**Product**
A window cleaning robot with a remote control. It clings to upright glass by vacuum and cleans a whole pane by itself.

**Who it is for, and why**
- Households with large or high windows that are unsafe to clean by hand.
- We sell online under our own brand. Parcels get dropped, and one robot falling off a window costs us more than many ordinary returns.
- A middle-priced product: cost matters in every piece, but not at the expense of holding on.
- 100,000 a year.

**Cleaning**
- Moves in any direction on an upright, framed pane, with 0.1 kg of lead and rope hanging from it.
- Rubs off dried rain marks: the cloth must move over the glass faster than the robot travels.
- Cloths come off for washing without tools.
- Status lights and remote work from either side of the glass.

**Holding on**
- Vacuum rating: 5.6 kPa.
- Stays on the glass for at least 15 minutes after the mains fails.
- Takes our 4 mm safety rope. The anchorage stands 490 N along the body.

**Size and handling**
- Robot within 320 x 160 x 105 mm.
- Robot and remote together under 1.25 kg.
- Carried and placed with one hand; the grip is no wider than 90 mm.

**Supply**
- Our 24 V, 90 W adapter, with a 5.5 x 2.5 mm barrel plug.
- The remote runs on common household cells.

**Surroundings**
- Damp cloths, and damp air drawn through the machine.
- Indoor and outdoor faces of windows, 5 to 40 °C.

**Shipping and returns**
- Survives a 0.8 m drop in its carton on any face.
- The returns centre can open it with hand tools and close it again undamaged.

**Open**
Layout, materials, processes and suppliers are the designer's choice.

# The design

**What holding on asks for**

I plan for a 1.05 kg robot and 0.1 kg of lead and rope, so the glass must carry 11.3 N. The hardest moment comes when the robot hangs from one end with its body level and has to lift the other end.

**Two turning pads, not tracks**

A tracked machine with a cloth frame fits in 320 x 160 mm and reaches into corners. Its cloth only slides at travel speed, though, so it cannot rub as the brief asks.

I use two 142 mm pads on axes 146 mm apart. One grips while its drive swings the body round it; the other spins and wipes; then they swap. The same two motors travel and scrub. With the wiping pad at 65 rpm and the swing at a tenth of that, the pad's centre travels at 0.10 m/s, and the slowest part of the cloth's contact ring still rubs at 0.16 m/s. The pads stand 4 mm out past the shell, so cloth meets the frame first.

Lifting the level body takes 1.05 x 9.81 x 0.073 + 0.1 x 9.81 x 0.207 = 0.96 N m. The cloth presses on a ring from 42 to 66 mm radius. If the vacuum acts out to the middle of that ring, 5.6 kPa gives π x 0.054² x 5,600 = 51 N a pad. Wiping then takes about 0.5 x 51 x 0.055 = 1.4 N m. The wiping pad turns against the swing, so its reaction helps the lift.

**One fan between the pads**

Pressure follows tip speed. A 68 mm impeller at 25,000 rpm runs at 89 m/s; with a head coefficient of 0.6, 0.6 x 1.2 x 89² = 5.7 kPa. Two 50 mm fans, one above each pad, would need 34,000 rpm for the same pressure, and two motors and controllers. One fan in the middle wins.

Its brushless motor has 1,300 rpm per volt, so 24 V gives 31,200 rpm without load. It makes 7.3 mN m per ampere, or 0.02 N m at 2.7 A. The impeller is pressed on the motor's plain shaft through an aluminium hub, and motor bell and impeller are balanced together. The fan stands on four rubber grommets and a foam ring.

**A drive that fits under the hand**

An upright motor on the pad axis is the obvious drive. Above the duct, at 28 mm from the glass, a 25 mm gearhead, a 47 mm motor and its 5 mm tabs already reach 105 mm, before any shell.

So the motors lie flat, with their axes 33.5 mm above the glass. A two-start brass worm drives a 48-tooth acetal wheel, whose 12-tooth pinion drives a 54-tooth nylon gear: 24 x 4.5 = 108 to 1. A one-start worm would have half the lead and, at a friction of 0.06, return 0.63 of its power instead of 0.77. Self-locking is not needed, because at rest both pads grip.

With 0.72 efficiency overall, 21 mN m at 7,000 rpm becomes 1.6 N m at 65 rpm; the stall limit of 31 mN m gives 2.4 N m. The spur teeth then carry 2.4 / 0.0338 = 71 N.

The stainless output shaft runs in two sealed 688 bearings. Vacuum inside the 31 mm radius of the wheel's seal pushes the shaft into the gear lid with π x 0.031² x 5,600 = 17 N, so the lid is ribbed on both sides.

**Damp air below, grease above**

Air passes through the cloth, six windows in the wheel and a port in the base. It then runs along a duct 7 mm high to the fan. The duct's roof is also the floor of both gear cases, so no air crosses the grease. A die-cut foam gasket closes the joint, and no wire enters the duct. The fan blows up into the spine, and the air leaves at both ends and through the grips.

**Rope, hand and parcel**

The spine of the shell is waisted into a handle, 69 mm wide at the waist and 78 mm at the ends of its grip inserts. The rope passes through the base near each end. At 490 N the two shear faces outside the hole, about 35 mm² each, see 7 MPa, against about 30 for PC-ABS. In a drop onto the pads the heavy motors would lever on their front plates, so saddles in the base catch their tails after 0.2 mm. In a drop onto the top the saddles cannot help, so a hollow post under the shell's deck stops each tail after 0.4 mm. It stands 4.2 mm to the side of the motor's axis, clear of the fan and the leads.

**Making 100,000 a year**

This volume pays for moulds. The shell is ABS, for its finish. Base, inner cover and gear lids are PC-ABS. Wheels, fan casing and impeller are glass-filled nylon. Walls are mostly 1.5 to 2 mm with draft, and bearing seats have crush ribs that take up moulding scatter. Worms and impeller hubs are turned, output shafts cold-headed and ground, and motor plates stamped.

Bought parts are the motors, bearings, dowel pins, grommets, battery, button, socket, loudspeaker, pressure sensor with its tube, connectors, screws, nuts and washers, and the remote's cells, contacts and infrared lamp.

**Sharing 90 watts**

The adapter gives 3.75 A. In easy work at 2.8 kPa, I allow 1.1 A for fan and logic, 1.8 A for the pads and 0.5 A for charging: 3.4 A. At full vacuum the fan side takes 2.6 A, which leaves enough for one pad at full load and speed, not two, and that only while the battery is not charging. The pads' current limit gives way, never the fan.

The 14.8 V, 600 mAh pack holds 8.9 Wh, which at 26 W lasts 20 minutes. At 2.8 kPa both resting pads hold about 26 N by friction, against 11.3 N of weight; wet glass must give a friction of at least 0.22.

The robot's leads end in plugs on one main board, and those from its far side cross the fan cover in combs. None crosses a turning joint. One board with lamps and infrared receiver looks out through the top window, another through a lens in the base between the pads. The remote has a silicone keypad and two AAA cells.

**Building it and getting back in**

The inner cover goes on the base, then motors, gears and lids, then the fan, board and battery. The finished shell closes over them, and wheels and cloths come last. Leads from the shell have loops, so it can be lifted before they are unplugged.

Each cloth ring unclips by hand at its six latches. That also uncovers the six shell screws, which lie outside the 47 mm radius of the wheels.

**Check against the brief**

- **Size:** met, 288 x 142 x 91 mm within 320 x 160 x 105 mm.
- **Mass:** met on the estimate, 1.11 of 1.25 kg with the remote.
- **Grip width:** met, 69 mm at the waist and 78 mm at the ends of the inserts, of 90 mm. One-handed carrying is to be tried wet: the sides lean in 20° toward the top and may need a ridge.
- **Rubbing:** met, 0.16 m/s against 0.10 m/s of travel.
- **Whole pane:** missed along the frame and in the corners, by the widths given below.
- **Cloths off without tools, hand-tool opening, household cells:** met, with six hand latches, six screws and two AAA cells. Closing again undamaged is to be tested, as the screws cut threads in the shell.
- **Adapter:** met by the current limit from 3.65 A, with the restriction above; the socket takes its plug.
- **Rope, 490 N:** not shown. The 4 mm rope fits its 4.5 mm hole and static shear is low, but bending of the end wall has to be worked out, then tested with a jerk.
- **5.6 kPa:** to be tested; the margin is small and leaks count. If it falls short, the impeller must grow or turn faster.
- **Travel in any direction:** to be tested. At 2.8 kPa one pad holds only about 13 N sideways, too little for a steep lift, so the controller speeds the fan up for it. Wet glass makes this harder; the grip under weight and wiping torque together has to be worked out.
- **15 minutes without mains:** 20 on paper; to be tested with an aged pack. Below about 13.5 V the fan cannot hold 2.8 kPa, so the discharge curve must be worked in.
- **Both sides of the glass, damp, 5 to 40 °C, 0.8 m drop:** to be tested. Exhaust air passes inside the shell, so the main board must be varnished, with its plugs and the pressure sensor's port masked; this is not in the model yet. Nor is the carton's padding.
- **Cost:** not costed; parts and moulds must be priced before release.

Two weak spots remain. The cloth touches the glass only out to 66 mm radius, so round pads leave 5 mm unwiped along the frame and up to 34 mm on the diagonal of each corner. That falls short of the whole pane in the brief, and no round pad can fill a corner. Before any tooling is ordered, a layout has to be worked out whose cloth reaches into corners and still rubs faster than the robot travels, or the buyer must accept these edges. The worm wheel has no throat, so contact starts as a spot and must bed in; its life needs an endurance run. The model still has the round pads.

design.py (build123d, millimetres) builds the pieces and their assembly, and ends with product, the parts list, where each made piece names the folder of its shop programs. Its other words: bodies: what moves as one, the first standing still; joins: how the copies of a body hold; joints: a tree, each at 0 in the pose drawn; holds_by: the pair that keeps a setting, or hand, or load; stops: copies that meet at the end of a range; couples: gears, screws, belts and cables; cables: drawn only; order: each copy with the way it comes from, and how far; show: about six seconds of the product at work; stands: false if it is held, hung or bolted down; mounted: what a wall, door or bench holds; yearly: how many are made in a year; spec: the ratings, loads, sizes and flows of such a product; drives: what moves each axis; tools: tool points with their payload. Part 1 of 3:

FILE: design.py
"""Window cleaning robot with two turning pads, and its remote.

The robot is drawn with X along the body toward the window, Y across it and Z away from the glass.
"""

import math
from functools import cache

from build123d import *


WALL = 2
DRAFT = 0.6  # ribs, bosses and bores
COVER_DRAFT = 1
RIB = 1.3
LEAD_IN = 0.3
CORNER_R, ROOT_R = WALL / 2, WALL / 4  # inside corners between walls, and at the roots of ribs and bosses
SHUT_OFF = 4  # draft where one half of a mould shuts on the other
PAD_X = 73  # pad axes, from the middle

# Shell
SEAM_Z, DECK_Z, CROWN_Z = 32, 69, 89.5
SHELL_SIDE = [(67, SEAM_Z), (66.3, 41.5), (63.3, 43.5), (58.8, 62), (50.5, DECK_Z)]  # half width, height
CREASE_R, FOOT_BLEND, RIM_BLEND = 1.5, 1.2, 2.5
CROWN_ALONG, CROWN_ACROSS = 390, 115  # radii of the spine
SCOOP_Y, SCOOP_R, SCOOP_LEAN, SCOOP_BLEND = 34.2, 210, 20, 3.5  # finger scoops that waist the spine
RECESS_X, RECESS_HALF, RECESS_FLARE, RECESS_DRAFT = 60, 20, 16, 4
RECESS_CORNER, RECESS_BLEND = 3, 1.5
EXHAUST_W, EXHAUST_X, EXHAUST_H, EXHAUST_DRAFT = 37, 62.3, 7.5, 5  # slots in the floor of each recess, which run on up its end wall
DISC_D, DISC_Z, DISC_BOSS_D = 33.5, 91, 37
SPRUE_HOLE = 5  # under the disc, where the shell's sprue is drilled out
TRIM_T, TRIM_SUNK, TRIM_GAP = 1.4, 1.2, 0.1  # window, disc and lens, in their recesses
TRIM_GATE_D, TRIM_GATE_OFF = 1.6, 15  # their gates lie on their backs, over the openings behind them
WINDOW_X, WINDOW_HALF, WINDOW_CORNER = (66, 100, 105.5), (19, 25), 1.5
LAMP_X, LAMP_SLOT = 81, (34, 7)
SOUND_D, SOUND_PITCH, SOUND_ROWS = 1.5, 4, [(118, 4), (113.7, 3)]
BUTTON_X, SOCKET_X, POCKET_W, POCKET_DEEP = -83.5, -101.5, 17.5, 0.6
POCKET_Z = DECK_Z - POCKET_DEEP
EYE_X, EYE_D, EYE_TUBE_D = 133.5, 4.5, 8.5  # rope eyes
NOTCH_X, NOTCH_D, NOTCH_Z = 134.5, 11, 42.5
LIP_R, LIP_H, LIP_GAP = (64.6, 65.6), 2, 0.2

# Grip inserts
GRIP_HALF, GRIP_FOOT_HALF, GRIP_FOOT_Z, GRIP_END_Z, GRIP_TOP_Z, GRIP_CORNER = 46.5, 44.5, 69.5, 77.2, 83, 1.8
GRIP_SUNK, GRIP_T = 1.1, 1.4
VENT_LEANS, VENT_PITCH, VENT_Z, VENT_L, VENT_W = (-15, -13, 0, 13, 15), 8.2, 76.7, 8.5, 1.2
BEAD_W, BEAD_H = 0.6, 0.5
VENT_BEHIND = 3  # width of the shell's slots behind them
FEED_AT, FEED_D, FEED_HOLE, HOOK_TIP = (24.5, 75.5), 1.6, 3, 2.4  # a post on the insert's back carries its gate, and passes through the shell
HOOK_X, HOOK_Z, HOOK_W, HOOK_T, HOOK_BARB, HOOK_RIB_Y, HOOK_CATCH_Y = 33, 74, 4, 1, 0.75, 28, 28.15

# Base
FLOOR_Z, SEAM_LAND = 17, 1.5
BASE_SIDE = [(60, FLOOR_Z), (66, 24), (66.8, SEAM_Z)]
FLOOR_TOP = FLOOR_Z + WALL
DUCT = [(42, -15, 8), (52, -31, 20), (107, -31, 28), (107, 36, 5), (60, 29, 15), (44, 15, 8)]  # half of the suction duct: x, y, corner radius
PORTS, PORT_R, SPOKE = 6, (12.5, 23.5), 4
SEAL_R, SEAL_H, SEAL_STRETCH, SEAL_LIP_R, SEAL_LIP_T, SEAL_BEND = (25, 27.5), 1.5, 0.6, 31, 0.9, 0.35
LENS_Y, LENS_SIZE, LENS_LEDGE = -56.4, (37, 6.4), 1.3

# Screws and their places, all
BIG_SCREW, SMALL_SCREW, MOUNT_SCREW = (2.9, 9.5), (2.2, 6.5), (2.2, 4.5)
SHELL_SCREWS = [(117, 26), (117, -26), (48, 53.5), (-117, -26), (-117, 26), (-48, -53.5)]
TOWER_Z, TOWER_D, TOWER_BORE = 52, 9, 6.2
COVER_SCREWS = [(114.5, 6), (87.5, 42.5), (100, -32), (28, -21.5), (33, 54.5)]  # of one half
GEAR_LID_SCREWS = [(109, -12.5), (64.5, 37.2), (38.5, -16), (19.2, 49), (11.5, 21.7)]
FAN_SCREWS = [(47.5, 14), (3, 43.3), (-47.5, -14), (-3, -43.3)]
FAN_MOUNTS = [(30, 42), (44, -28.5)]  # on each gear lid
BOARD_POSTS, BOARD_RESTS = [(70, -45), (92, -44), (77, 42), (98, 42)], [(62, -12), (62, 12)]
BOSS_D, SMALL_BOSS_D, EAR_D, SMALL_EAR_D = 6.2, 4.8, 9.2, 6.4

# Inner cover and gear lids, all
COVER_Z, EAR_T, EAR_HOLE = 26, 3, 3.6  # its underside is the roof of the duct, its top the floor of the gear cases
COVER_TOP = COVER_Z + WALL
PEG_AT, PEG_D, PEG_PLAY, PEG_SLOT = (19, -21.5), 4, 0.25, 1
GASKET_SPAN, GASKET_T, GASKET_SQUEEZED = (-1, 3), 2, 1.4
CASE_WALL, CASE_GAP, CASE_LEDGE, GEAR_LID_Z, GEAR_LID_T, GEAR_LID_LIP = 1.7, 0.9, 0.8, 45, 1.5, 0.8
GEAR_LID_TOP, CAP_Z, CAP_RIBS, CAP_RIB_R = GEAR_LID_Z + GEAR_LID_T, 48.7, 6, 35.5
BRACES, BRACE_R, BRACE_Z = 12, 28, 42  # ribs and their ring under the lid, inside the rim of the output gear
SENSOR_AT, SLEEVE_Z, SLEEVE_D, SLEEVE_BORE, SLEEVE_L, SLEEVE_SEAT_D = (102.3, 31.3), 41.5, 5, 3, 4, 4.6

# Pad drives, all: a worm stage of 24 to 1 and a spur stage of 4.5 to 1
PRESSURE_ANGLE, BACKLASH = 20, 0.15
WORM_MODULE, STARTS, WORM_PITCH_D, WORM_TEETH, WORM_GAP = 0.8, 2, 7.2, 48, 0.1  # normal module; the gap is on the centre distance
HELIX = math.degrees(math.asin(STARTS * WORM_MODULE / WORM_PITCH_D))
WORM_PITCH = math.pi * WORM_MODULE / math.cos(math.radians(HELIX))
WORM_LEAD, WORM_WHEEL_R = STARTS * WORM_PITCH, WORM_TEETH * WORM_PITCH / (2 * math.pi)
WORM_TIP_D, WORM_ROOT_D, WORM_L = WORM_PITCH_D + 2 * WORM_MODULE, WORM_PITCH_D - 2.5 * WORM_MODULE, 14
SPUR_MODULE, PINION_TEETH, GEAR_TEETH, SPUR_SHIFT, SPUR_GAP = 1.25, 12, 54, 0.4, 0.15
IDLER_ANGLE, IDLER_REACH = 155, SPUR_MODULE * (PINION_TEETH + GEAR_TEETH) / 2 + SPUR_GAP  # from the pad's axis
IDLER_X, IDLER_Y = PAD_X + IDLER_REACH * math.cos(math.radians(IDLER_ANGLE)), IDLER_REACH * math.sin(math.radians(IDLER_ANGLE))
WORM_Y, WORM_Z = IDLER_Y + WORM_WHEEL_R + WORM_PITCH_D / 2 + WORM_GAP, 33.5
WORM_WHEEL_Z, WORM_WHEEL_RIM_R, PINION_Z, IDLER_HUB_D, IDLER_HUB_Z = (30.7, 35.7), 17, 43.7, 9.5, (32, 44.7)
GEAR_Z, GEAR_RIM_R, GEAR_HUB_D, GEAR_HUB_Z, GEAR_RIBS = (36.4, 43.7), 29.5, 15.5, (33, 41.2), 6
AXLE_D, AXLE_L, AXLE_Z, AXLE_PRESS, AXLE_PLAY = 5, 20, 27.3, 0.04, 0.15  # dowel pin ISO 2338
MOTOR_X, MOTOR_D, MOTOR_L, MOTOR_CAP, MOTOR_TABS, MOTOR_GAP = 12, 28.5, 47, 5.5, 5, 0.35
MOTOR_BOSS_D, MOTOR_BOSS_H, MOTOR_SHAFT_D, MOTOR_SHAFT_L, MOTOR_SCREW_PITCH = 10, 3.5, 3.175, 30.5, 16
MOTOR_TAB_R, TAIL_SADDLE_X = 9.4, -26
TAIL_STOP_OFF, TAIL_STOP_BORE, TAIL_STOP_GAP = 4.2, 3.8, 0.4  # the shell's posts over the motors' tails stand beside the leads
MOTOR_TAIL_H, MOTOR_SHAFT_TAIL = 2.5, 0.5  # boss of the rear bearing, and how far the shaft stands out of it
KNURL_D, KNURL_L = 3.2, 11  # over its crests
PLATE_W, PLATE_T, PLATE_TONGUE, PLATE_CORNER, PLATE_HOLE, PLATE_PLAY = 33, 1.5, (22, 3.5), 1, 2.8, 0.05
BEARING_BORE, BEARING_D, BEARING_W, BEARING_SPLIT_D, BEARING_LEDGE_D = 8, 16, 5, 10.6, 13.4  # 688
BEARING_Z = (COVER_TOP - BEARING_W, 41.7)
SEAT_PLAY, SEAT_PRESS, SEAT_RIBS, SEAT_RIB_R, SEAT_LEDGE = 0.3, 0.2, 6, 0.5, 1.5
SHAFT_Z, SHAFT_D, SHAFT_FLANGE_D, SHAFT_FLANGE_T, JOURNAL_FIT = (7.6, 46.5), 10, 13, 1.5, 0.006  # journals k5
GEAR_FLATS, WHEEL_FLATS, GEAR_PRESS, WHEEL_PLAY = 10, 6, 0.08, 0.1  # a hexagon for the gear, two flats for the wheel
SHAFT_THREAD, SHAFT_THREAD_L, SHAFT_DRILL, SHAFT_DRILL_L = 4, 10.5, 3.3, 13

# Pads
PAD_D, CLOTH_T, PAD_EDGE_R, HEM_R, HEM_TOP, HEM_SLOPE = 142, 3, 5, 53, 14.5, 20
RING_R = PAD_D / 2 - CLOTH_T
RING_BORE_R, COLLAR_R, COLLAR_T, COLLAR_Z = 42, 47.2, 1.2, 13.3
LATCHES, LATCH_W, LATCH_SLIT, LATCH_BARB, GUSSETS = 6, 10, 1.5, 0.7, 12
KEY_W, KEY_PLAY, KEY_Z, GROOVES, GROOVE_R, GROOVE_Z = 2.4, 0.2, (8.6, 9.8), 48, 45.2, (7, 10)  # the ring's keys and the wheel's grooves
STUDS, STUD_R, STUD_TIP_D, STUD_H = 24, 56, 0.8, 0.8
WHEEL_R, WHEEL_RIM_Z, WHEEL_TOP_R, WHEEL_TOP_Z, WHEEL_HUB_D, WHEEL_HUB_Z = 47, 11, 36, 14.4, 13.5, (7.5, 15.5)
WHEEL_SEAT_Z = CLOTH_T + WALL
WHEEL_RIM_R, WHEEL_CONE = 43.8, (46.2, 8.8)  # inside of the rim; radius at the foot of its entry cone, and the cone's top
WASHER_D, WASHER_T = 12, 1

# Fan, all
IMPELLER_D, IMPELLER_Z, IMPELLER_T, IMPELLER_BOSS_D = 68, 60.5, 1.5, 12
BALANCE_R, GATE_R, RIM_H = 31, (7, 9.5), 0.6
HUB_D, HUB_L, HUB_PRESS = 9, 6, 0.03
BLADES, BLADE_T, BLADE_ARC = 7, 1.1, [(13.8, 0), (24, 38), (33.2, 60)]  # radius, angle
SHROUD_T, SHROUD_Z, EYE_R, COLLAR_FOOT_Z, PIN_D = 1.2, (53.2, 56), 12.3, 48.5, 1.7
INLET_R, SCROLL_R, SCROLL_OFF, SCROLL_T, SCROLL_Z = 14, 40, 3.75, 1.5, 49.5
SCROLL_FLOOR = SCROLL_Z + SCROLL_T
OUTLET_Y, OUTLET_Z = (-20, -9), 68
INLET_SEAL_R, INLET_SEAL_T, INLET_SEAL_SQUEEZED = (12.5, 16.2), 3, 2.1
GROMMET_HOLE, GROMMET_BORE, GROMMET_D, GROMMET_LIP, GROMMET_SQUEEZE, MOUNT_WASHER_D = 8, 5, 12, 1.8, 0.2, 8
SPIGOT_Z = SCROLL_FLOOR + GROMMET_LIP - GROMMET_SQUEEZE
LID_Z, LID_R, FAN_TOWER_R, FAN_VENT_W, FAN_VENT_Z = 61.5, 41.5, 19, 7, 76
FAN_D, FAN_H, FAN_BASE_D, FAN_BASE_T, FAN_STATOR_D, FAN_STACK = 34, 20.5, 29.2, 3.5, 28, 6.5
FAN_SEAT_D, FAN_SHAFT_D, FAN_SHAFT_L, FAN_BOLT_R, FAN_SLOT_R = 13, 5, 7, 8, 9.5  # slots take the 16 mm and the 19 mm bolt cross
FAN_Z = IMPELLER_Z + FAN_H
LANES, LANE_Y, LANE_PITCH, LANE_W, LANE_Z, COMB_X = 7, 24, 2.4, 1.4, 65.7, 8  # wires cross the fan cover in combs

# Electrics, all
PCB_T, BOARD_Z, BOARD_X, BOARD_HALF, BOARD_CORNER, BOARD_HOLE = 1.6, 49.5, (53.5, 110), 51, (16, 18), 2.4
LIGHT_SIZE, LIGHT_HOLE_X, LIGHT_ROW_Y, LAMP_PITCH, LIGHT_LEAD_AT, CABLE_PITCH = (48, 10), 20.5, 2, 8, (6, -2.8), 1.27
UPPER_LIGHT_Z, LOWER_LIGHT_Z = 61, 24.1  # the faces that carry the lamps
BATTERY_AT, BATTERY_SIZE = (-69, 46.5), (50, 16.5, 30)
BATTERY_PAD, BATTERY_PAD_T, BATTERY_PAD_CORNER = (48, 15), 1, 2
SPEAKER_X, SPEAKER_D, SPEAKER_H, SPEAKER_OPEN, SPEAKER_Z = 113.7, 20, 4, 16.8, 66
PLUG_X = 58
XH, PH = (2.5, 5.75, 9.8), (2, 4.5, 8)  # JST: pitch, depth, height with the plug in
PLUGS = {  # series, ways, x, y, turn; only the two pad motors' plugs and the two light boards' are alike, and the lower lead of each pair reaches just its own
    "upper motor": (XH, 2, PLUG_X, 45.9, 90), "battery": (XH, 5, PLUG_X, 33, 90), "button": (PH, 2, PLUG_X, 21, 90),
    "fan": (XH, 3, PLUG_X, 0, 90), "socket": (XH, 4, PLUG_X, -29, 90), "lower motor": (XH, 2, PLUG_X, -45.4, 90),
    "upper light": (PH, 6, 87.5, 46, 0), "lower light": (PH, 6, 81, -46, 0), "speaker": (PH, 3, 104, -24, 90)}
BEZEL_D, BEZEL_H, CAP_D, BUTTON_THREAD, BUTTON_L, BUTTON_TRAVEL = 16.5, 3, 11.3, 12, 11, 1
SOCKET_THREAD, SOCKET_UP, SOCKET_BORE, SOCKET_PIN = 8, 5.5, 5.7, 2.5  # takes a 5.5 x 2.5 barrel plug
TAG_Z, TAG_PITCH = 53, 5  # tips of the button's and the socket's solder tags

# Remote: x across, y toward its head, z out of its face
REMOTE_W, REMOTE_L, REMOTE_CORNER = 36, 140, 1
REMOTE_H, REMOTE_SEAM, REMOTE_WALL, REMOTE_TAPER = 15, 10, 1.5, 3
KEY_D, KEY_X, KEY_GAP, KEY_PROUD = 9.3, 8.6, 0.25, 1.2
KEYS = [(-KEY_X, 57), (KEY_X, 57), (-KEY_X, 13.5), (KEY_X, 13.5), (0, 3.9), (-KEY_X, -5.7), (KEY_X, -5.7)]
ROCKER_Y, ROCKER_D, OK_D, ARROW_R = 35.3, 28.2, 13, 10.6
ARROWS = [(ARROW_R, ROCKER_Y), (-ARROW_R, ROCKER_Y), (0, ROCKER_Y + ARROW_R), (0, ROCKER_Y - ARROW_R)]
CONTACTS = [*KEYS, (0, ROCKER_Y), *ARROWS]
SKIRT_T, SKIRT_RUN, SKIRT_RISE, SKIRT_FOOT, SKIRT_ROOM = 0.35, 0.8, 1, 0.45, 1.3
KEY_TRAVEL, ARROW_GAP, PILL_D, PIVOT_R = 0.8, 0.5, 4, (7.3, 8.1)
REMOTE_LAMP, REMOTE_LAMP_D = (-11, 65.7), 1.5
REMOTE_PCB_Z, REMOTE_PCB_T, REMOTE_PCB_W, REMOTE_PCB_Y = 11, 1, 31.5, (-12.6, 67.6)
REMOTE_SCREWS, REMOTE_BOSS_D, REMOTE_TOWER_Z = [(0, 57), (0, -5.7), (0, -65.4)], 4.4, 7
REMOTE_RIBS, CELL_LEAD_Y, CELL_LOOP_Y = (-2, 20, 42, 62), -1, 28
EMITTER_AT, EMITTER_D, EMITTER_PITCH, EMITTER_LEG = (7, 64.8, 8.4), 3, 2.54, 4.5
CELL_D, CELL_L, CELL_X, CELL_Z, BAY_Y, BAY_HALF, BAY_WALL_Z, BAY_END_Z = 10.3, 44.3, 5.4, 6.8, (-61, -11), 12.8, 7, 10.4  # AAA
CLIP_T, CLIP_W, CLIP_PIP, DOOR_HOOK_W, DOOR_HOOK_T, DOOR_BARB, CELL_RIBS = 0.3, 6, 0.9, 8, 1, 0.55, (-52, -20)
DOOR_GATE_ROOM, REMOTE_ROOM_R = (4.5, 0.6), 1

ROBOT_Z = 222
REMOTE_AT, REMOTE_YAW, REMOTE_LEAN = (-182, -8, 66.3), -38, 37

UP = (Align.CENTER, Align.CENTER, Align.MIN)
DOWN = (Align.CENTER, Align.CENTER, Align.MAX)
CUT = Mode.SUBTRACT


def tan(degrees):
    return math.tan(math.radians(degrees))


def polar(radius, degrees):
    return radius * math.cos(math.radians(degrees)), radius * math.sin(math.radians(degrees))


def both_ends(places):
    """The places of one half, and the same turned half round."""
    return [*places, *[(-x, -y, *rest) for x, y, *rest in places]]


def moved_in(points, by):
    """A rising side profile, moved square to itself toward the axis."""
    ways = [(Vector(b) - Vector(a)).normalized() for a, b in zip(points, points[1:])]
    normals = [Vector(-w.Y, w.X) for w in ways]
    pairs = zip(normals[:1] + normals, normals + normals[-1:])
    return [tuple(Vector(p) + (m + n) * (by / (1 + m.dot(n))))[:2] for p, (m, n) in zip(points, pairs)]


def turned(*points):
    """A body of revolution about Z from (radius, height) points; a third size rounds that corner."""
    with BuildPart() as body:
        with BuildSketch(Plane.XZ) as profile:
            Polygon(*[point[:2] for point in points], align=None)
            for r, z, corner in (point for point in points if len(point) > 2):
                fillet(profile.vertices().sort_by_distance((r, z, 0))[0], corner)
        revolve(axis=Axis.Z)
    return body.part


def oval(side, crease=0):
    """A body with half-round ends about the pad axes, from its side profile."""
    with BuildSketch(Plane.YZ.offset(PAD_X)) as section:
        with BuildLine():
            if crease:
                FilletPolyline(*side, radius=crease)
            else:
                Polyline(*side)
            Polyline(side[-1], (0, side[-1][1]), (0, side[0][1]), side[0])
        make_face()
    with BuildPart() as body:
        for turn in (0, 180):
            face = section.sketch.face().rotate(Axis.Z, turn)
            revolve(face, Axis((*polar(PAD_X, turn), 0), (0, 0, -1)), 180)
            extrude(face, 2 * PAD_X, dir=polar(-1, turn))
    return body.part


def drafted(outline, z_root, z_tip, angle=DRAFT):
    """An outline raised or hung from z_root, and narrowing toward z_tip."""
    way = (0, 0, math.copysign(1, z_tip - z_root))
    with BuildPart() as body:
        extrude(Pos(0, 0, z_root) * outline, abs(z_tip - z_root), dir=way)
        draft([f for f in body.faces() if abs(f.normal_at().Z) < 0.5], Plane((0, 0, z_root), z_dir=way), angle)
    return body.part


def post(d_tip, z_root, z_tip, angle=DRAFT):
    """A boss, or the pin that cores a hole."""
    return turned((0, z_root), (d_tip / 2 + abs(z_tip - z_root) * tan(angle), z_root), (d_tip / 2, z_tip), (0, z_tip))


def footed_post(d_tip, z_root, z_tip):
    """A boss that brings its root's fillet with it, for places close to a wall."""
    r, sunk = d_tip / 2 + abs(z_tip - z_root) * tan(DRAFT), z_root - math.copysign(0.2, z_tip - z_root)
    return turned((0, sunk), (r + ROOT_R + 0.1, sunk), (r + ROOT_R + 0.1, z_root), (r, z_root, ROOT_R), (d_tip / 2, z_tip), (0, z_tip))


def bore(d, z_mouth, z_end, angle=0.0):
    """A hole with a lead-in at its mouth."""
    lead = math.copysign(LEAD_IN, z_end - z_mouth)
    return turned((0, z_mouth), (d / 2 + LEAD_IN, z_mouth), (d / 2, z_mouth + lead), (d / 2 - abs(z_end - z_mouth) * tan(angle), z_end), (0, z_end))


def pilot(screw, z_mouth, z_end):
    return bore(0.8 * screw[0], z_mouth, z_end, DRAFT)


def block(x, y, z_root, z_tip, angle=DRAFT):
    """A drafted rib or pad over the spans x and y."""
    with BuildSketch() as plan:
        with Locations((sum(x) / 2, sum(y) / 2)):
            Rectangle(abs(x[1] - x[0]), abs(y[1] - y[0]))
    return drafted(plan.sketch, z_root, z_tip, angle)


def tie(start, end, z_root, z_tip):
    """A rib between two points."""
    run = Vector(end) - Vector(start)
    half = RIB / 2 + abs(z_tip - z_root) * tan(DRAFT) / 2
    return Pos(*start) * Rot(0, 0, math.degrees(math.atan2(run.Y, run.X))) * block((0, run.length), (-half, half), z_root, z_tip)


def roots(part, z, way=1):
    """The edges along which walls, ribs and bosses rise from the floor at this height, or with way -1 hang from the ceiling."""
    floors = part.faces().filter_by(Plane.XY).filter_by(lambda f: abs(f.center().Z - z) < 0.01 and f.normal_at().Z * way > 0)
    rising = {edge for face in part.faces() if (face.center().Z - z) * way > 0.05 for edge in face.edges()}
    return [edge for edge in floors.edges() if edge in rising]


def upright_corners(part):
    """The inside corners in which upright walls and bosses meet."""
    found = []
    for edge in part.edges().filter_by(lambda e: abs(e.tangent_at(0.5).Z) > 0.9):
        sides = [face.normal_at(edge @ 0.5) for face in part.faces() if edge in face.edges()]
        if len(sides) == 2 and sides[0].get_angle(sides[1]) > 30 and part.is_inside(edge @ 0.5 + (sides[0] - sides[1]) * 0.05):
            found.append(edge)
    return found


def along_x(d, x, y, z):
    return Solid.make_cylinder(d / 2, x[1] - x[0], Plane((x[0], y, z), z_dir=(1, 0, 0)))


def air_windows():
    with BuildSketch() as plan:
        Circle(PORT_R[1])
        Circle(PORT_R[0], mode=CUT)
        with PolarLocations(PORT_R[1], PORTS):
            Rectangle(2 * PORT_R[1], SPOKE, mode=CUT)
        fillet(plan.vertices(), 1.5)
    return plan.sketch


def double_d(d, flats):
    with BuildSketch() as plan:
        Circle(d / 2)
        Rectangle(d + 1, flats, mode=Mode.INTERSECT)
    return plan.sketch


def flatted_bore(d, flats, z_mouth, z_end):
    """A bore with two flats and a lead-in."""
    lead = math.copysign(LEAD_IN, z_end - z_mouth)
    with BuildPart() as body:
        extrude(Pos(0, 0, z_mouth) * double_d(d, flats), abs(z_end - z_mouth), dir=(0, 0, lead))
        add(drafted(double_d(d + 2 * LEAD_IN, flats + 2 * LEAD_IN), z_mouth, z_mouth + 1.5 * lead, 45))
    return body.part


# ---------------------------------------------------------------- shell and trim

def scoop(depth):
    """The cone of the finger scoop on the -Y side, reaching so deep into the spine."""
    radius = lambda z: SCOOP_R + (z - DECK_Z) * tan(SCOOP_LEAN) + depth * math.hypot(1, tan(SCOOP_LEAN))
    return Pos(0, -SCOOP_Y - SCOOP_R) * Rot(0, 0, -90) * turned((0, 30), (radius(30), 30), (radius(100), 100), (0, 100))


def end_recess(inset):
    top, reach = 100, 100
    far = RECESS_HALF + reach * tan(RECESS_FLARE)
    with BuildSketch() as plan:
        Polygon((RECESS_X, -RECESS_HALF), (RECESS_X + reach, -far), (RECESS_X + reach, far), (RECESS_X, RECESS_HALF), align=None)
        offset(amount=inset + (top - DECK_Z) * tan(RECESS_DRAFT), kind=Kind.INTERSECTION)
    with BuildPart() as body:
        add(drafted(plan.sketch, top, 30, RECESS_DRAFT))
        fillet([e for e in body.edges() if abs(e.tangent_at().Z) > 0.9 and e.center().X < PAD_X], RECESS_CORNER + inset)
    return body.part


def spine(inset):
    """The crowned, waisted hump on the deck."""
    half_l, half_w = 130, 62
    sag = lambda half, radius: [k * half**2 / (2 * radius) for k in (-1, 1, -1)]
    net = [[(half_l * (i - 1), half_w * (k - 1), CROWN_Z - inset + u + v) for k, v in enumerate(sag(half_w, CROWN_ACROSS - inset))]
           for i, u in enumerate(sag(half_l, CROWN_ALONG - 2 * inset))]
    with BuildPart() as body:
        add(Solid.extrude(Face.make_bezier_surface(net), (0, 0, -60)))
        split(bisect_by=Plane.XY.offset(45))
        with PolarLocations(0, 2):
            add(scoop(1.35 * inset), mode=CUT)  # thicker behind the grip inserts
        crown = body.faces().sort_by(Axis.Z)[-1]
        fillet([e for e in crown.edges() if RECESS_HALF < abs(e.center().Y) < half_w - 2], SCOOP_BLEND - inset)
        with PolarLocations(0, 2):
            add(end_recess(inset), mode=CUT)
        crown = body.faces().sort_by(Axis.Z)[-1]
        fillet([e for e in crown.edges() if RECESS_X - 5 < abs(e.center().X) < half_l - 15 and abs(e.center().Y) < 38], max(RECESS_BLEND - inset, CORNER_R))
    return body.part


def on_bevel(point, inset=0):
    """Whether a point lies on the bevel round the deck, at the deck's height or above it."""
    (r0, z0), (r1, z1) = moved_in(SHELL_SIDE[-2:], inset)
    r = math.hypot(max(abs(point.X) - PAD_X, 0), point.Y)
    return point.Z > DECK_Z - inset - 0.1 and abs(r - r1 - (point.Z - z1) * (r1 - r0) / (z1 - z0)) < 0.01


@cache
def skin(inset):
    """The shell as one solid, or the room that lies so far inside it."""
    (r0, z0), (r1, z1) = SHELL_SIDE[-2:]
    side = moved_in([*SHELL_SIDE[:-1], (r0 + 4.5 * (r1 - r0), z0 + 4.5 * (z1 - z0))], inset)
    side[0] = (side[0][0], SEAM_Z)
    top, r = DISC_Z - (inset + TRIM_SUNK if inset else 0), DISC_BOSS_D / 2 - inset / 2
    with BuildPart() as body:
        with Locations((0, 0, DECK_Z - inset)):
            Box(300, 150, 50, align=DOWN)
        add(spine(inset))
        if not inset:
            deck = body.faces().filter_by(Plane.XY).sort_by(Axis.Z)[-1]
            fillet(deck.inner_wires()[0].edges(), FOOT_BLEND)
        add(oval(side, CREASE_R), mode=Mode.INTERSECT)
        if not inset:
            fillet([e for e in body.edges() if all(on_bevel(e @ t) for t in (0.1, 0.5, 0.9))], RIM_BLEND)
        add(turned((0, top - 8), (r + 6, top - 8), (r, top), (0, top)), rotation=(0, 0, 45))  # boss of the centre disc
        if not inset:
            crown = body.faces().filter_by(lambda f: f.inner_wires()).sort_by(Axis.Z)[-1]
            fillet(crown.inner_wires()[0].edges(), RIM_BLEND)
            fillet(body.faces().sort_by(Axis.Z)[-1].edges(), 1)
    return body.part


def window_outline(grow=0.0):
    (x0, x1, x2), (y0, y1) = WINDOW_X, WINDOW_HALF
    with BuildSketch() as plan:
        with BuildLine():
            Polyline((x1, y1), (x0, y0), (x0, -y0), (x1, -y1))
            ThreePointArc((x1, -y1), (x2, 0), (x1, y1))
        make_face()
        fillet(plan.vertices(), WINDOW_CORNER)
        if grow:
            offset(amount=grow)
    return plan.sketch


def pocket_outline(grow=0.0):
    with BuildSketch() as plan:
        with Locations(((BUTTON_X + SOCKET_X) / 2, 0)):
            SlotCenterToCenter(BUTTON_X - SOCKET_X, POCKET_W + 2 * grow)
    return plan.sketch


def across(outline, y):
    """An outline in X and Z, drawn out over the span y."""
    return Solid.extrude(Pos(0, y[0], 0) * (Plane.XZ * outline.face()), (0, y[1] - y[0], 0))


def grip_outline(grow=0.0):
    with BuildSketch() as plan:
        with BuildLine():
            Polyline((-GRIP_HALF, GRIP_END_Z), (-GRIP_FOOT_HALF, GRIP_FOOT_Z), (GRIP_FOOT_HALF, GRIP_FOOT_Z), (GRIP_HALF, GRIP_END_Z))
            ThreePointArc((GRIP_HALF, GRIP_END_Z), (0, GRIP_TOP_Z), (-GRIP_HALF, GRIP_END_Z))
        make_face()
        fillet(plan.vertices(), GRIP_CORNER)
        if grow:
            offset(amount=grow)
    return plan.sketch


def grip_seat(depth, y_out):
    """The recess of a grip insert, which stands on its lower edge."""
    return scoop(depth) & across(Pos(0, TRIM_GAP) * grip_outline(TRIM_GAP), (y_out, -20))


def vent_slots(length, width):
    """The five slots of a grip insert, which fan out a little."""
    solids = []
    for k, lean in enumerate(VENT_LEANS, -(len(VENT_LEANS) // 2)):
        with BuildSketch() as slot:
            with Locations((k * VENT_PITCH, VENT_Z)):
                SlotOverall(length, width, rotation=90 - lean)
        solids.append(across(slot.sketch, (-45, -24)))
    return solids


def hook_slots():
    with BuildPart() as slots:
        with GridLocations(2 * HOOK_X - 2 * HOOK_T, 0, 2, 1):
            with Locations((0, 1 - HOOK_RIB_Y, HOOK_Z)):
                Box(2 * HOOK_T, 18, HOOK_W + 0.4, align=(Align.CENTER, Align.MAX, Align.CENTER))
    return slots.part


FEED = Location(Plane((FEED_AT[0], HOOK_TIP - HOOK_CATCH_Y, FEED_AT[1]), z_dir=(0, 1, 0)))  # the tip of the feed post, level with those of the hooks


def feed_hole():
    return Solid.make_cylinder(FEED_HOLE / 2, 20).moved(FEED * Pos(0, 0, -20))


def exhaust_slot():
    """The core comes up through the recess's floor to form it."""
    under = DECK_Z - WALL - 1
    grow = (DECK_Z - under) * tan(EXHAUST_DRAFT)
    return block((RECESS_X - 5, EXHAUST_X + grow), (-EXHAUST_W / 2 - grow, EXHAUST_W / 2 + grow), under, DECK_Z + EXHAUST_H, EXHAUST_DRAFT)


def shell_pilot(x, y):
    """A screw's hole, which ends a wall's thickness under the bevel."""
    (r0, z0), (r1, z1) = moved_in(SHELL_SIDE[-2:], WALL)
    r = math.hypot(max(abs(x) - PAD_X, 0), y) + 0.4 * BIG_SCREW[0]
    return Pos(x, y) * pilot(BIG_SCREW, TOWER_Z, z0 + (r - r0) * (z1 - z0) / (r1 - r0))


def rope_notch(grow=0.0):
    return Pos(NOTCH_X, 0) * post(NOTCH_D + 2 * grow, DECK_Z, NOTCH_Z - grow, 1.5)


def eye_tube(z_root, z_tip):
    with BuildSketch() as plan:
        with Locations((EYE_X + 3, 0)):
            SlotCenterToCenter(6, EYE_TUBE_D)
    return drafted(plan.sketch, z_root, z_tip)


def oval_band(r, z):
    with BuildPart() as band:
        with BuildSketch(Plane.XY.offset(z[0])):
            SlotCenterToCenter(2 * PAD_X, 2 * r[1])
            SlotCenterToCenter(2 * PAD_X, 2 * r[0], mode=CUT)
        extrude(amount=z[1] - z[0])
    return band.part


def tail_stop():
    """A hollow post under the deck, which catches a motor's tail in a fall onto the top."""
    under = DECK_Z - WALL
    with BuildPart() as stop:
        with Locations((TAIL_SADDLE_X, WORM_Y + TAIL_STOP_OFF)):
            add(footed_post(BOSS_D, under, GEAR_LID_Z))
            add(post(TAIL_STOP_BORE, GEAR_LID_Z - 1, under + 1), mode=CUT)
        add(along_x(MOTOR_D + 2 * TAIL_STOP_GAP, (TAIL_SADDLE_X - 6, TAIL_SADDLE_X + 6), WORM_Y, WORM_Z), mode=CUT)
    return stop.part


@cache
def make_shell(drilled=True):
    under = DECK_Z - WALL
    with BuildPart() as room:
        add(skin(WALL))
        fillet([e for e in room.edges() if all(on_bevel(e @ t, WALL) for t in (0.1, 0.5, 0.9))], CORNER_R)
        with Locations(*SHELL_SCREWS):
            add(post(BOSS_D, DECK_Z + 10, TOWER_Z), mode=CUT)
        fillet(room.edges(Select.NEW), ROOT_R)
        with PolarLocations(0, 2):
            add(rope_notch(WALL), mode=CUT)
            add(eye_tube(NOTCH_Z - 1, SEAM_Z), mode=CUT)
            for side in (1, -1):  # ribs on which the grip inserts catch
                add(block((side * (HOOK_X - 0.4), side * (HOOK_X + 1.6)), (-36, -HOOK_RIB_Y), CROWN_Z, under + 3), mode=CUT)
        add(drafted(window_outline(1.5), under + 1, SPEAKER_Z, 10), mode=CUT)  # backs the window's recess
        add(drafted(pocket_outline(1.5), under + 1, POCKET_Z - WALL, 10), mode=CUT)
        with Locations((LAMP_X + LIGHT_ROW_Y, 0)):
            with GridLocations(0, 2 * LIGHT_HOLE_X, 1, 2):
                add(post(SMALL_BOSS_D, under + 0.5, UPPER_LIGHT_Z), mode=CUT)
        with Locations((SPEAKER_X, 0)):  # seat and guide pins of the loudspeaker
            add(post(SPEAKER_D, under + 1, SPEAKER_Z), mode=CUT)
            add(post(SPEAKER_OPEN, SPEAKER_Z - 0.5, under))
            with PolarLocations(SPEAKER_D / 2 + 1.1, 4, 100, 160, endpoint=True):
                add(post(1.8, under + 0.5, SPEAKER_Z - 2), mode=CUT)
    with BuildPart() as shell:
        add(skin(0))
        add(room.part, mode=CUT)
        add(oval_band((LIP_R[0] - LIP_GAP, LIP_R[1] + LIP_GAP), (SEAM_Z, SEAM_Z + LIP_H + LIP_GAP)), mode=CUT)
        add([shell_pilot(*at) for at in SHELL_SCREWS], mode=CUT)
        with Locations((LAMP_X + LIGHT_ROW_Y, 0)):
            with GridLocations(0, 2 * LIGHT_HOLE_X, 1, 2):
                add(pilot(SMALL_SCREW, UPPER_LIGHT_Z, under - 0.5), mode=CUT)
        with PolarLocations(0, 2):
            add(tail_stop())
            add(rope_notch(), mode=CUT)
            add(Pos(EYE_X, 0) * post(EYE_D, NOTCH_Z, SEAM_Z), mode=CUT)
            add(exhaust_slot(), mode=CUT)
            add(grip_seat(GRIP_SUNK, -45), mode=CUT)
            add(vent_slots(VENT_L, VENT_BEHIND), mode=CUT)
            add(hook_slots(), mode=CUT)
            add(feed_hole(), mode=CUT)
        with Locations((0, 0, DISC_Z - TRIM_SUNK)):
            Cylinder(DISC_D / 2 + TRIM_GAP, 2, align=UP, mode=CUT)
            if drilled:
                Cylinder(SPRUE_HOLE / 2, 3 * WALL, mode=CUT)
        extrude(Pos(0, 0, DECK_Z - TRIM_SUNK) * window_outline(TRIM_GAP), TRIM_SUNK, dir=(0, 0, 1), mode=CUT)
        add(drafted(pocket_outline(0.3), DECK_Z, POCKET_Z, 20), mode=CUT)
        with BuildSketch(Plane.XY.offset(DECK_Z)):
            with Locations((LAMP_X, 0)):
                RectangleRounded(LAMP_SLOT[1], LAMP_SLOT[0], 1.5)
            for x, count in SOUND_ROWS:
                with Locations((x, 0)):
                    with GridLocations(0, SOUND_PITCH, 1, count):
                        Circle(SOUND_D / 2)
            with Locations((BUTTON_X, 0)):
                Circle(BUTTON_THREAD / 2 + 0.1)
            with Locations((SOCKET_X, 0)):
                Circle(SOCKET_THREAD / 2 + 0.1)
        extrude(amount=-4, mode=CUT)
    return shell.part


def make_window():
    with BuildPart() as window:
        extrude(window_outline(), TRIM_T, dir=(0, 0, 1))
        chamfer(window.edges().group_by(Axis.Z)[-1], 0.2)
    return window.part


def make_centre_disc():
    with BuildPart() as disc:
        Cylinder(DISC_D / 2, TRIM_T, align=UP)
        chamfer(disc.edges().group_by(Axis.Z)[-1], 0.2)
    return disc.part


def make_lens():
    with BuildPart() as lens:
        with BuildSketch():
            RectangleRounded(*LENS_SIZE, 2)
        extrude(amount=TRIM_T)
    return lens.part


@cache
def make_grip_insert():
    face = GRIP_SUNK - GRIP_T
    with BuildPart() as grip:
        add(across(grip_outline(), (-45, -20)))
        add(scoop(face), mode=CUT)
        add([bead - scoop(face - BEAD_H) for bead in vent_slots(VENT_L + 2 * BEAD_W, VENT_W + 2 * BEAD_W)])
        add(scoop(GRIP_SUNK), mode=Mode.INTERSECT)
        add(vent_slots(VENT_L, VENT_W), mode=CUT)
        root = -SCOOP_Y - 5
        for side in (1, -1):
            x, catch = HOOK_X - 0.05, -HOOK_CATCH_Y  # a short ramp draws the insert home, and a square ledge beyond it holds
            outline = [(x - HOOK_T, root), (x, root), (x, catch), (x + 0.2, catch + 0.25), (x + HOOK_BARB, catch + 0.25), (x + HOOK_BARB, catch + 0.7),
                       (x - 0.2, catch + HOOK_TIP), (x - HOOK_T + 0.1, catch + HOOK_TIP)]
            with BuildPart(mode=Mode.PRIVATE) as hook:
                with BuildSketch(Plane.XY.offset(HOOK_Z)):
                    Polygon(*[(side * u, v) for u, v in outline][::side], align=None)
                extrude(amount=HOOK_W / 2, both=True)
                add(scoop(GRIP_SUNK / 2), mode=CUT)
            add(hook.part)
        add(FEED * post(FEED_D, -10, 0) - scoop(GRIP_SUNK / 2))
    return grip.part


# ---------------------------------------------------------------- base and inner cover

@cache
def duct(grow):
    """The outline of the suction duct, which is the same when turned half round."""
    corners = both_ends(DUCT)
    with BuildSketch() as plan:
        Polygon(*[c[:2] for c in corners], align=None)
        for x, y, r in corners:
            fillet(plan.vertices().sort_by_distance((x, y, 0))[0], r)
        if grow:
            offset(amount=grow)
    return plan.sketch


def gear_case(grow, z_root, z_tip, angle=DRAFT):
    """The room round one drive's gears, worm and motor screws."""
    gear_r, idler_r = SPUR_MODULE * (GEAR_TEETH / 2 + 1 - SPUR_SHIFT), WORM_WHEEL_R + WORM_MODULE
    face, half, taper = MOTOR_X + PLATE_T + PLATE_PLAY, MOTOR_D / 2 + MOTOR_GAP, abs(z_tip - z_root) * tan(angle)
    with BuildPart() as room:
        for x, y, r in ((PAD_X, 0, gear_r), (IDLER_X, IDLER_Y, idler_r)):
            add(Pos(x, y) * post(2 * (r + CASE_GAP + grow - taper), z_root, z_tip, angle))
        for end, top in ((IDLER_X + WORM_L / 2 + 2.5, WORM_TIP_D / 2 + CASE_GAP), (face + 2.8, half)):
            with BuildSketch(mode=Mode.PRIVATE) as plan:
                with Locations((face - grow, WORM_Y - half - grow)):
                    Rectangle(end - face + 2 * grow, half + top + 2 * grow, align=Align.MIN)
                if CORNER_R + grow > 0:
                    fillet(plan.vertices().sort_by(Axis((0, 0, 0), (1, 1, 0)))[-1], CORNER_R + grow)
            add(drafted(plan.sketch, z_root, z_tip, angle))
    return room.part


def plate_posts(z_root, z_tip, grow=0.0):
    """They stand on both sides of a motor, and have the grooves for its plate."""
    x, near, far = (MOTOR_X - CASE_WALL - grow, MOTOR_X + PLATE_T + CASE_WALL + grow), MOTOR_D / 2 + MOTOR_GAP - grow, PLATE_W / 2 + CASE_WALL + grow
    return [block(x, (WORM_Y + side * near, WORM_Y + side * far), z_root, z_tip) for side in (1, -1)]


def motor_room(x_end, half, z_root, z_tip, angle=DRAFT):
    return block((MOTOR_X - 5, x_end), (WORM_Y - half, WORM_Y + half), z_root, z_tip, angle)


def bearing_seat(z_mouth, z_floor):
    """Its ribs crush, and so take up the scatter of the moulding."""
    lead, r = math.copysign(LEAD_IN, z_floor - z_mouth), SEAT_RIB_R
    with BuildPart() as seat:
        add(bore(BEARING_D + SEAT_PLAY, z_mouth, z_floor, DRAFT))
        with PolarLocations((BEARING_D - SEAT_PRESS) / 2 + r, SEAT_RIBS, 180 / SEAT_RIBS):
            add(turned((0, z_floor), (r, z_floor), (r, z_mouth + 4 * lead), (r / 4, z_mouth + lead), (0, z_mouth + lead)), mode=CUT)
    return seat.part


def plate_groove(z_mouth, z_floor):
    """Its walls have draft, and upright ribs on them hold the motor's plate square."""
    taper, r = (z_mouth - z_floor) * tan(DRAFT), SEAT_RIB_R
    wide, long = PLATE_T / 2 + 2 * PLATE_PLAY + taper, PLATE_W / 2 + PLATE_PLAY + taper
    with BuildPart() as groove:
        add(block((-wide, wide), (-long, long), z_mouth, z_floor))
        with GridLocations(PLATE_T + 2 * (PLATE_PLAY + r), PLATE_W - 4 * r, 2, 2):
            add(turned((0, z_floor), (r, z_floor), (r, z_mouth - 4 * LEAD_IN), (r / 4, z_mouth - LEAD_IN), (0, z_mouth - LEAD_IN)), mode=CUT)
    return Pos(MOTOR_X + PLATE_T / 2, WORM_Y) * groove.part


def base_room(inset):
    side = moved_in([(0, FLOOR_Z), *BASE_SIDE], inset)[1:]
    return oval([*side[:-1], (BASE_SIDE[-1][0] - 1.2 * inset, SEAM_Z)], CREASE_R)


def tail_saddle():
    """It catches a motor's tail in a fall."""
    with BuildPart() as saddle:
        for side in (1, -1):
            add(block((TAIL_SADDLE_X - RIB / 2, TAIL_SADDLE_X + RIB / 2), (WORM_Y + side * 6, WORM_Y + side * 14), FLOOR_TOP, COVER_Z - 0.5))
        add(along_x(MOTOR_D + 0.4, (TAIL_SADDLE_X - 2, TAIL_SADDLE_X + 2), WORM_Y, WORM_Z), mode=CUT)
    return saddle.part


@cache
def make_base():
    root, wall_top = FLOOR_TOP, COVER_Z - GASKET_SQUEEZED
    (bx, by), (bl, bw, _) = BATTERY_AT, BATTERY_SIZE
    with BuildPart() as base:
        add(oval([*BASE_SIDE[:-1], (BASE_SIDE[-1][0], SEAM_Z - SEAM_LAND), BASE_SIDE[-1]]))
        add(base_room(WALL), mode=CUT)
        add(drafted(duct(WALL), root, wall_top) - drafted(duct(0.1), wall_top, root))
        with PolarLocations(0, 2):
            add(tail_saddle())
            add(eye_tube(FLOOR_Z, SEAM_Z) & base_room(WALL / 2))
        with GridLocations(2 * PAD_X, 0, 2, 1):  # ports, with collars for the wheels' seals
            add(post(2 * SEAL_R[0], FLOOR_Z, FLOOR_Z - SEAL_H))
            add(post(2 * PORT_R[1], root, FLOOR_Z - SEAL_H), mode=CUT)
        with Locations(*SHELL_SCREWS):
            add(post(TOWER_D, root, TOWER_Z))
            add(post(TOWER_BORE, FLOOR_Z, TOWER_Z - WALL), mode=CUT)
            Cylinder(BIG_SCREW[0] / 2 + 0.15, 2 * TOWER_Z, mode=CUT)
        with Locations(*both_ends(COVER_SCREWS)):
            add(post(BOSS_D, root, COVER_Z))
            add(pilot(BIG_SCREW, COVER_Z, root - 0.2), mode=CUT)
        with Locations(*both_ends([PEG_AT])):  # they alone locate the inner cover
            add(post(PEG_D, root, COVER_TOP))
            add(post(PEG_D - 1.2, COVER_TOP, COVER_TOP + 1.5, 21))
        for x, y in BOARD_POSTS:
            out = math.copysign(1, y)
            with Locations((x, y)):
                add(post(SMALL_BOSS_D - 0.4, root, BOARD_Z))
                add(pilot(SMALL_SCREW, BOARD_Z, BOARD_Z - 8), mode=CUT)
                add(tie((0, 1.5 * out), (0, 7 * out), root, SEAM_Z))
        for side in (1, -1):  # battery pocket
            add(block((bx + side * (bl / 2 + 0.2), bx + side * (bl / 2 + 1.8)), (by - bw / 2 + 2, by + bw / 2 - 5), root, SEAM_Z + 2))
            add(block((bx - bl / 4, bx + bl / 4), (by + side * (bw / 2 + 0.2), by + side * (bw / 2 + 1.7)), root, COVER_Z - 1))
        eyes = [e for e in base.edges() if abs(abs(e.center().Y) - EYE_TUBE_D / 2) < 0.2 and abs(e.center().X) > EYE_X - 2 and root < e.center().Z < SEAM_Z - 0.1]
        fillet(roots(base.part, root) + eyes, ROOT_R)
        add(oval_band(LIP_R, (SEAM_Z, SEAM_Z + LIP_H)))
        with Locations((0, LENS_Y - LIGHT_ROW_Y)):
            with GridLocations(2 * LIGHT_HOLE_X, 0, 2, 1):
                add(post(SMALL_BOSS_D, root - 0.3, LOWER_LIGHT_Z))
                add(pilot(SMALL_SCREW, LOWER_LIGHT_Z, root - 0.4), mode=CUT)
        with BuildSketch(Plane.XY.offset(FLOOR_Z)):
            with Locations((0, LENS_Y)):
                RectangleRounded(LENS_SIZE[0] + 2 * TRIM_GAP, LENS_SIZE[1] + 2 * TRIM_GAP, 2)
        extrude(amount=WALL / 2, mode=CUT)
        with BuildSketch(Plane.XY.offset(FLOOR_Z)):
            with Locations((0, LENS_Y)):
                RectangleRounded(LENS_SIZE[0] - 2 * LENS_LEDGE, LENS_SIZE[1] - 2 * LENS_LEDGE, 1)
        extrude(amount=WALL, mode=CUT)
        with GridLocations(2 * EYE_X, 0, 2, 1):
            add(post(EYE_D, FLOOR_Z, SEAM_Z), mode=CUT)
    return base.part


def ear(at, d, toward, z_root, z_tip):
    """A flat lug with a round end, which runs from a screw toward a point."""
    run = Vector(toward) - Vector(at)
    with BuildSketch() as plan:
        with Locations(Vector(at) + run.normalized() * d / 2):
            SlotCenterToCenter(d, d, rotation=math.degrees(math.atan2(run.Y, run.X)))
    return Solid.extrude(Pos(0, 0, z_root) * plan.sketch.face(), (0, 0, z_tip - z_root))


def case_anchor(x, y):
    """The point of a gear case toward which a lug at this place runs."""
    if x < MOTOR_X:
        return IDLER_X, IDLER_Y + 8
    return (x, IDLER_Y) if x < PAD_X / 2 else (PAD_X, 0)

@cache
def make_inner_cover():
    floor, top, half = COVER_TOP, GEAR_LID_Z, MOTOR_D / 2 + MOTOR_GAP
    seat, slot = BEARING_Z[0], (MOTOR_X - PLATE_PLAY, MOTOR_X + PLATE_T + PLATE_PLAY)
    with BuildPart() as case:
        add(gear_case(CASE_WALL, floor, top))
        add(plate_posts(floor, top))
        with Locations(*GEAR_LID_SCREWS):
            add(post(SMALL_BOSS_D - 0.4, floor, top))
        fillet(upright_corners(case.part), CASE_WALL / 2)
        add(gear_case(CASE_WALL + CASE_LEDGE, floor, COVER_Z))
        add(plate_posts(floor, COVER_Z, CASE_LEDGE))
        add([ear(at, SMALL_EAR_D, case_anchor(*at), COVER_Z, floor) for at in GEAR_LID_SCREWS])
        fillet(roots(case.part, floor), ROOT_R)
        add(gear_case(0, top, floor), mode=CUT)
        fillet([edge for edge in roots(case.part, floor) if edge in case.edges(Select.LAST)], CASE_WALL / 2)
        add([ear(at, EAR_D, case_anchor(*at) if at[1] > 0 or at[0] > PAD_X else (at[0], 0), COVER_Z, floor) for at in [*COVER_SCREWS, PEG_AT]])
        with Locations(*GEAR_LID_SCREWS):
            add(pilot(SMALL_SCREW, top, top - 8), mode=CUT)
        add(motor_room(slot[1] + 0.5, half + 0.2, top, floor), mode=CUT)  # the motor's plate closes this end
        add(motor_room(MOTOR_X + 0.2, half, floor, COVER_Z), mode=CUT)
        add(motor_room(slot[1] + 0.1, PLATE_TONGUE[0] / 2 + 0.2, floor, COVER_Z), mode=CUT)
        add(plate_groove(top, floor), mode=CUT)
    with BuildPart() as cover:
        extrude(Pos(0, 0, COVER_Z) * duct(GASKET_SPAN[1] + 0.3), WALL, dir=(0, 0, 1))
        with PolarLocations(0, 2):
            add(case.part)
        with Locations(*both_ends([(IDLER_X, IDLER_Y)])):
            add(footed_post(IDLER_HUB_D, floor, IDLER_HUB_Z[0] - 0.1))
            add(bore(AXLE_D - AXLE_PRESS, IDLER_HUB_Z[0] - 0.1, AXLE_Z), mode=CUT)
        with GridLocations(2 * PAD_X, 0, 2, 1):
            add(footed_post(BEARING_D + 2 * WALL, COVER_Z, seat - SEAT_LEDGE))
            add(bearing_seat(floor, seat), mode=CUT)
            Cylinder(BEARING_LEDGE_D / 2, 2 * floor, mode=CUT)
        Cylinder(INLET_SEAL_R[0], 2 * floor, mode=CUT)
        with Locations(SENSOR_AT):  # standpipe from the duct to the pressure sensor
            add(footed_post(SLEEVE_SEAT_D + 2.6, floor, SLEEVE_Z + SLEEVE_L))
            add(bore(SLEEVE_SEAT_D, SLEEVE_Z + SLEEVE_L, SLEEVE_Z), mode=CUT)
            add(post(SLEEVE_BORE + 0.5, COVER_Z, SLEEVE_Z), mode=CUT)
        with Locations(*both_ends(COVER_SCREWS)):
            add(post(BOSS_D, floor, COVER_Z + EAR_T))
            Cylinder(EAR_HOLE / 2, 2 * (COVER_Z + EAR_T), mode=CUT)
        with BuildSketch(Plane.XY.offset(COVER_Z)):  # a hole and a slot for the base's pegs
            with Locations(PEG_AT):
                Circle((PEG_D + PEG_PLAY) / 2)
            with Locations(both_ends([PEG_AT])[1]):
                SlotCenterToCenter(PEG_SLOT, PEG_D + PEG_PLAY, rotation=math.degrees(math.atan2(*PEG_AT[::-1])))
        extrude(amount=WALL, mode=CUT)
    return cover.part


def brace_bay():
    """The pocket between two of the ribs under a gear lid."""
    with BuildSketch() as plan:
        Circle(BRACE_R - RIB / 2)
        Circle(BEARING_D / 2 + WALL + ROOT_R, mode=CUT)
        with PolarLocations(BRACE_R, BRACES):
            Rectangle(2 * BRACE_R, RIB, mode=CUT)
        fillet(plan.vertices(), CORNER_R)
    with BuildPart() as bay:
        add(drafted(plan.faces()[0], BRACE_Z, GEAR_LID_Z))
        fillet(bay.edges().group_by(Axis.Z)[-1], ROOT_R)
    return bay.part


@cache
def make_gear_lid():
    """It takes its place from the upper bearing and the idler's axle; its lip keeps the grease in."""
    under, top, seat, axle = GEAR_LID_Z, GEAR_LID_TOP, BEARING_Z[1], AXLE_Z + AXLE_L + 0.1
    with BuildPart() as lid:
        add(gear_case(-0.25, under, under - GEAR_LID_LIP))
        add(gear_case(-0.25 - RIB, under - GEAR_LID_LIP, under), mode=CUT)
        add(gear_case(CASE_WALL - 0.2, under, top))
        add(plate_posts(under, top))
        add([ear(at, SMALL_EAR_D, case_anchor(*at), under, top) for at in GEAR_LID_SCREWS])
        add(ear(FAN_MOUNTS[1], GROMMET_D, (PAD_X, 0), under, top))
        add(motor_room(MOTOR_X + 0.2, MOTOR_D / 2, top, under), mode=CUT)
        with Locations((PAD_X, 0)):
            add(post(BEARING_D + 2 * WALL, under, seat))
            add(footed_post(2 * BRACE_R + RIB, under, BRACE_Z))
            with PolarLocations(0, BRACES):
                add(brace_bay(), mode=CUT)
            add(post(BEARING_D + 2 * WALL, top, CAP_Z))
            with PolarLocations(0, CAP_RIBS, 180 / CAP_RIBS):  # ribs against the pull of the suction on the shaft
                add(tie((BEARING_D / 2 + 1, 0), (CAP_RIB_R, 0), top, CAP_Z))
            add(bearing_seat(seat, seat + BEARING_W), mode=CUT)
            add(post(BEARING_LEDGE_D, seat, CAP_Z - GEAR_LID_T), mode=CUT)
        with Locations((IDLER_X, IDLER_Y)):
            add(post(AXLE_D + 2 * GEAR_LID_T, top, CAP_Z))
            add(bore(AXLE_D + AXLE_PLAY / 2, under, axle), mode=CUT)
        with Locations(*FAN_MOUNTS):  # spigots for the fan's rubber mounts
            add(post(GROMMET_D - 2, top, SCROLL_Z - GROMMET_LIP))
            add(post(GROMMET_BORE, top, SPIGOT_Z))
            add(pilot(MOUNT_SCREW, SPIGOT_Z, top), mode=CUT)
        with Locations(*BOARD_RESTS):
            add(post(2, top, BOARD_Z))
        with Locations(*GEAR_LID_SCREWS):
            Cylinder(SMALL_SCREW[0] / 2 + 0.25, 2 * top, mode=CUT)
    return lid.part


def make_gasket():
    with BuildPart() as gasket:
        with BuildSketch():
            add(duct(GASKET_SPAN[1]))
            add(duct(GASKET_SPAN[0]), mode=CUT)
        extrude(amount=GASKET_T)
    return gasket.part


def make_battery_pad():
    with BuildPart() as pad:
        with BuildSketch():
            RectangleRounded(*BATTERY_PAD, BATTERY_PAD_CORNER)
        extrude(amount=BATTERY_PAD_T)
    return pad.part


# ---------------------------------------------------------------- pad drives

PLATE_SPAN = (COVER_TOP - WORM_Z, GEAR_LID_Z - WORM_Z - 2 * PLATE_PLAY)  # its shoulders and its top, from the motor's axis
PLATE_SIDE = [(PLATE_TONGUE[0] / 2, PLATE_SPAN[0] - PLATE_TONGUE[1]), (PLATE_TONGUE[0] / 2, PLATE_SPAN[0]), (PLATE_W / 2, PLATE_SPAN[0]), (PLATE_W / 2, PLATE_SPAN[1])]
PLATE_OUTLINE = PLATE_SIDE + [(-x, y) for x, y in PLATE_SIDE[::-1]]


def make_motor_plate():
    with BuildPart() as plate:
        with BuildSketch() as plan:
            Polygon(*PLATE_OUTLINE, align=None)
            inside = [v for v in plan.vertices() if abs(v.Y - PLATE_SPAN[0]) < 0.01 and abs(v.X) < PLATE_W / 2 - 1]
            fillet([v for v in plan.vertices() if v not in inside], PLATE_CORNER)
            Circle(MOTOR_BOSS_D / 2 + 0.05, mode=CUT)
            with GridLocations(MOTOR_SCREW_PITCH, 0, 2, 1):
                Circle(PLATE_HOLE / 2, mode=CUT)
        extrude(amount=PLATE_T)
    return plate.part


WORM_FLANK = math.degrees(math.atan(tan(PRESSURE_ANGLE) / math.cos(math.radians(HELIX))))  # in a plane through the axis
GROOVE_FLOOR = WORM_PITCH / 2 + BACKLASH - (WORM_PITCH_D - WORM_ROOT_D) * tan(WORM_FLANK)


@cache
def make_worm():
    """Two starts, right hand; half way along, a groove faces +x."""
    out = WORM_TIP_D / 2 + 0.2
    mouth = GROOVE_FLOOR / 2 + (out - WORM_ROOT_D / 2) * tan(WORM_FLANK)
    with BuildSketch(Plane.XZ) as gap:
        Polygon((WORM_ROOT_D / 2, -GROOVE_FLOOR / 2), (out, -mouth), (out, mouth), (WORM_ROOT_D / 2, GROOVE_FLOOR / 2), align=None)
    with BuildLine() as path:
        Helix(WORM_LEAD, WORM_LEAD, WORM_PITCH_D / 2)
    groove = Solid.sweep(gap.sketch.face(), path.wire(), is_frenet=True)
    reach = math.ceil(WORM_L / 2 / WORM_PITCH)
    with BuildPart() as worm:
        Cylinder(WORM_TIP_D / 2, WORM_L, rotation=(0, 0, 45), align=UP)
        chamfer(worm.edges().group_by(Axis.Z)[0], LEAD_IN)
        for k in range(-reach - STARTS, reach + 1):
            add(Pos(0, 0, WORM_L / 2 + k * WORM_PITCH) * groove, mode=CUT)
        add(bore(MOTOR_SHAFT_D, 0, WORM_L), mode=CUT)
    return worm.part


def involute_teeth(module, teeth, hole_r, shift=0.0, thinner=0.0, helix=0.0, first=0.0):
    """The section of a toothed rim, with a tooth at the angle first."""
    across_module, angle = module / math.cos(math.radians(helix)), math.atan(tan(PRESSURE_ANGLE) / math.cos(math.radians(helix)))
    pitch_r, step = across_module * teeth / 2, 360 / teeth
    base_r, root_r, tip_r = pitch_r * math.cos(angle), pitch_r + (shift - 1.25) * module, pitch_r + (shift + 1) * module
    involute = lambda r: (lambda a: math.tan(a) - a)(math.acos(min(base_r / r, 1)))
    thickness = math.pi * across_module / 2 + 2 * shift * module * math.tan(angle) - thinner
    half = lambda r: math.degrees(thickness / (2 * pitch_r) + involute(pitch_r) - involute(r))
    foot_r = max(root_r, base_r)
    radii = (foot_r, 0.6 * foot_r + 0.4 * tip_r, tip_r)
    flank = lambda k, side: [polar(r, first + k * step + side * half(r)) for r in (root_r, *radii)]
    edges = []
    for k in range(teeth):
        rise, fall = flank(k, -1), flank(k, 1)
        edges += [Edge.make_three_point_arc(*rise[1:]), Edge.make_line(rise[3], fall[3]), Edge.make_three_point_arc(*fall[:0:-1]), Edge.make_line(fall[0], flank(k + 1, -1)[0])]
        if foot_r > root_r:
            edges += [Edge.make_line(*rise[:2]), Edge.make_line(*fall[:2])]
    with BuildSketch() as section:
        with BuildLine():
            add(edges)
        make_face()
        Circle(hole_r, mode=CUT)
    return section.sketch


WORM_WHEEL_TWIST = math.degrees(tan(HELIX) / WORM_WHEEL_R)  # degrees a millimetre
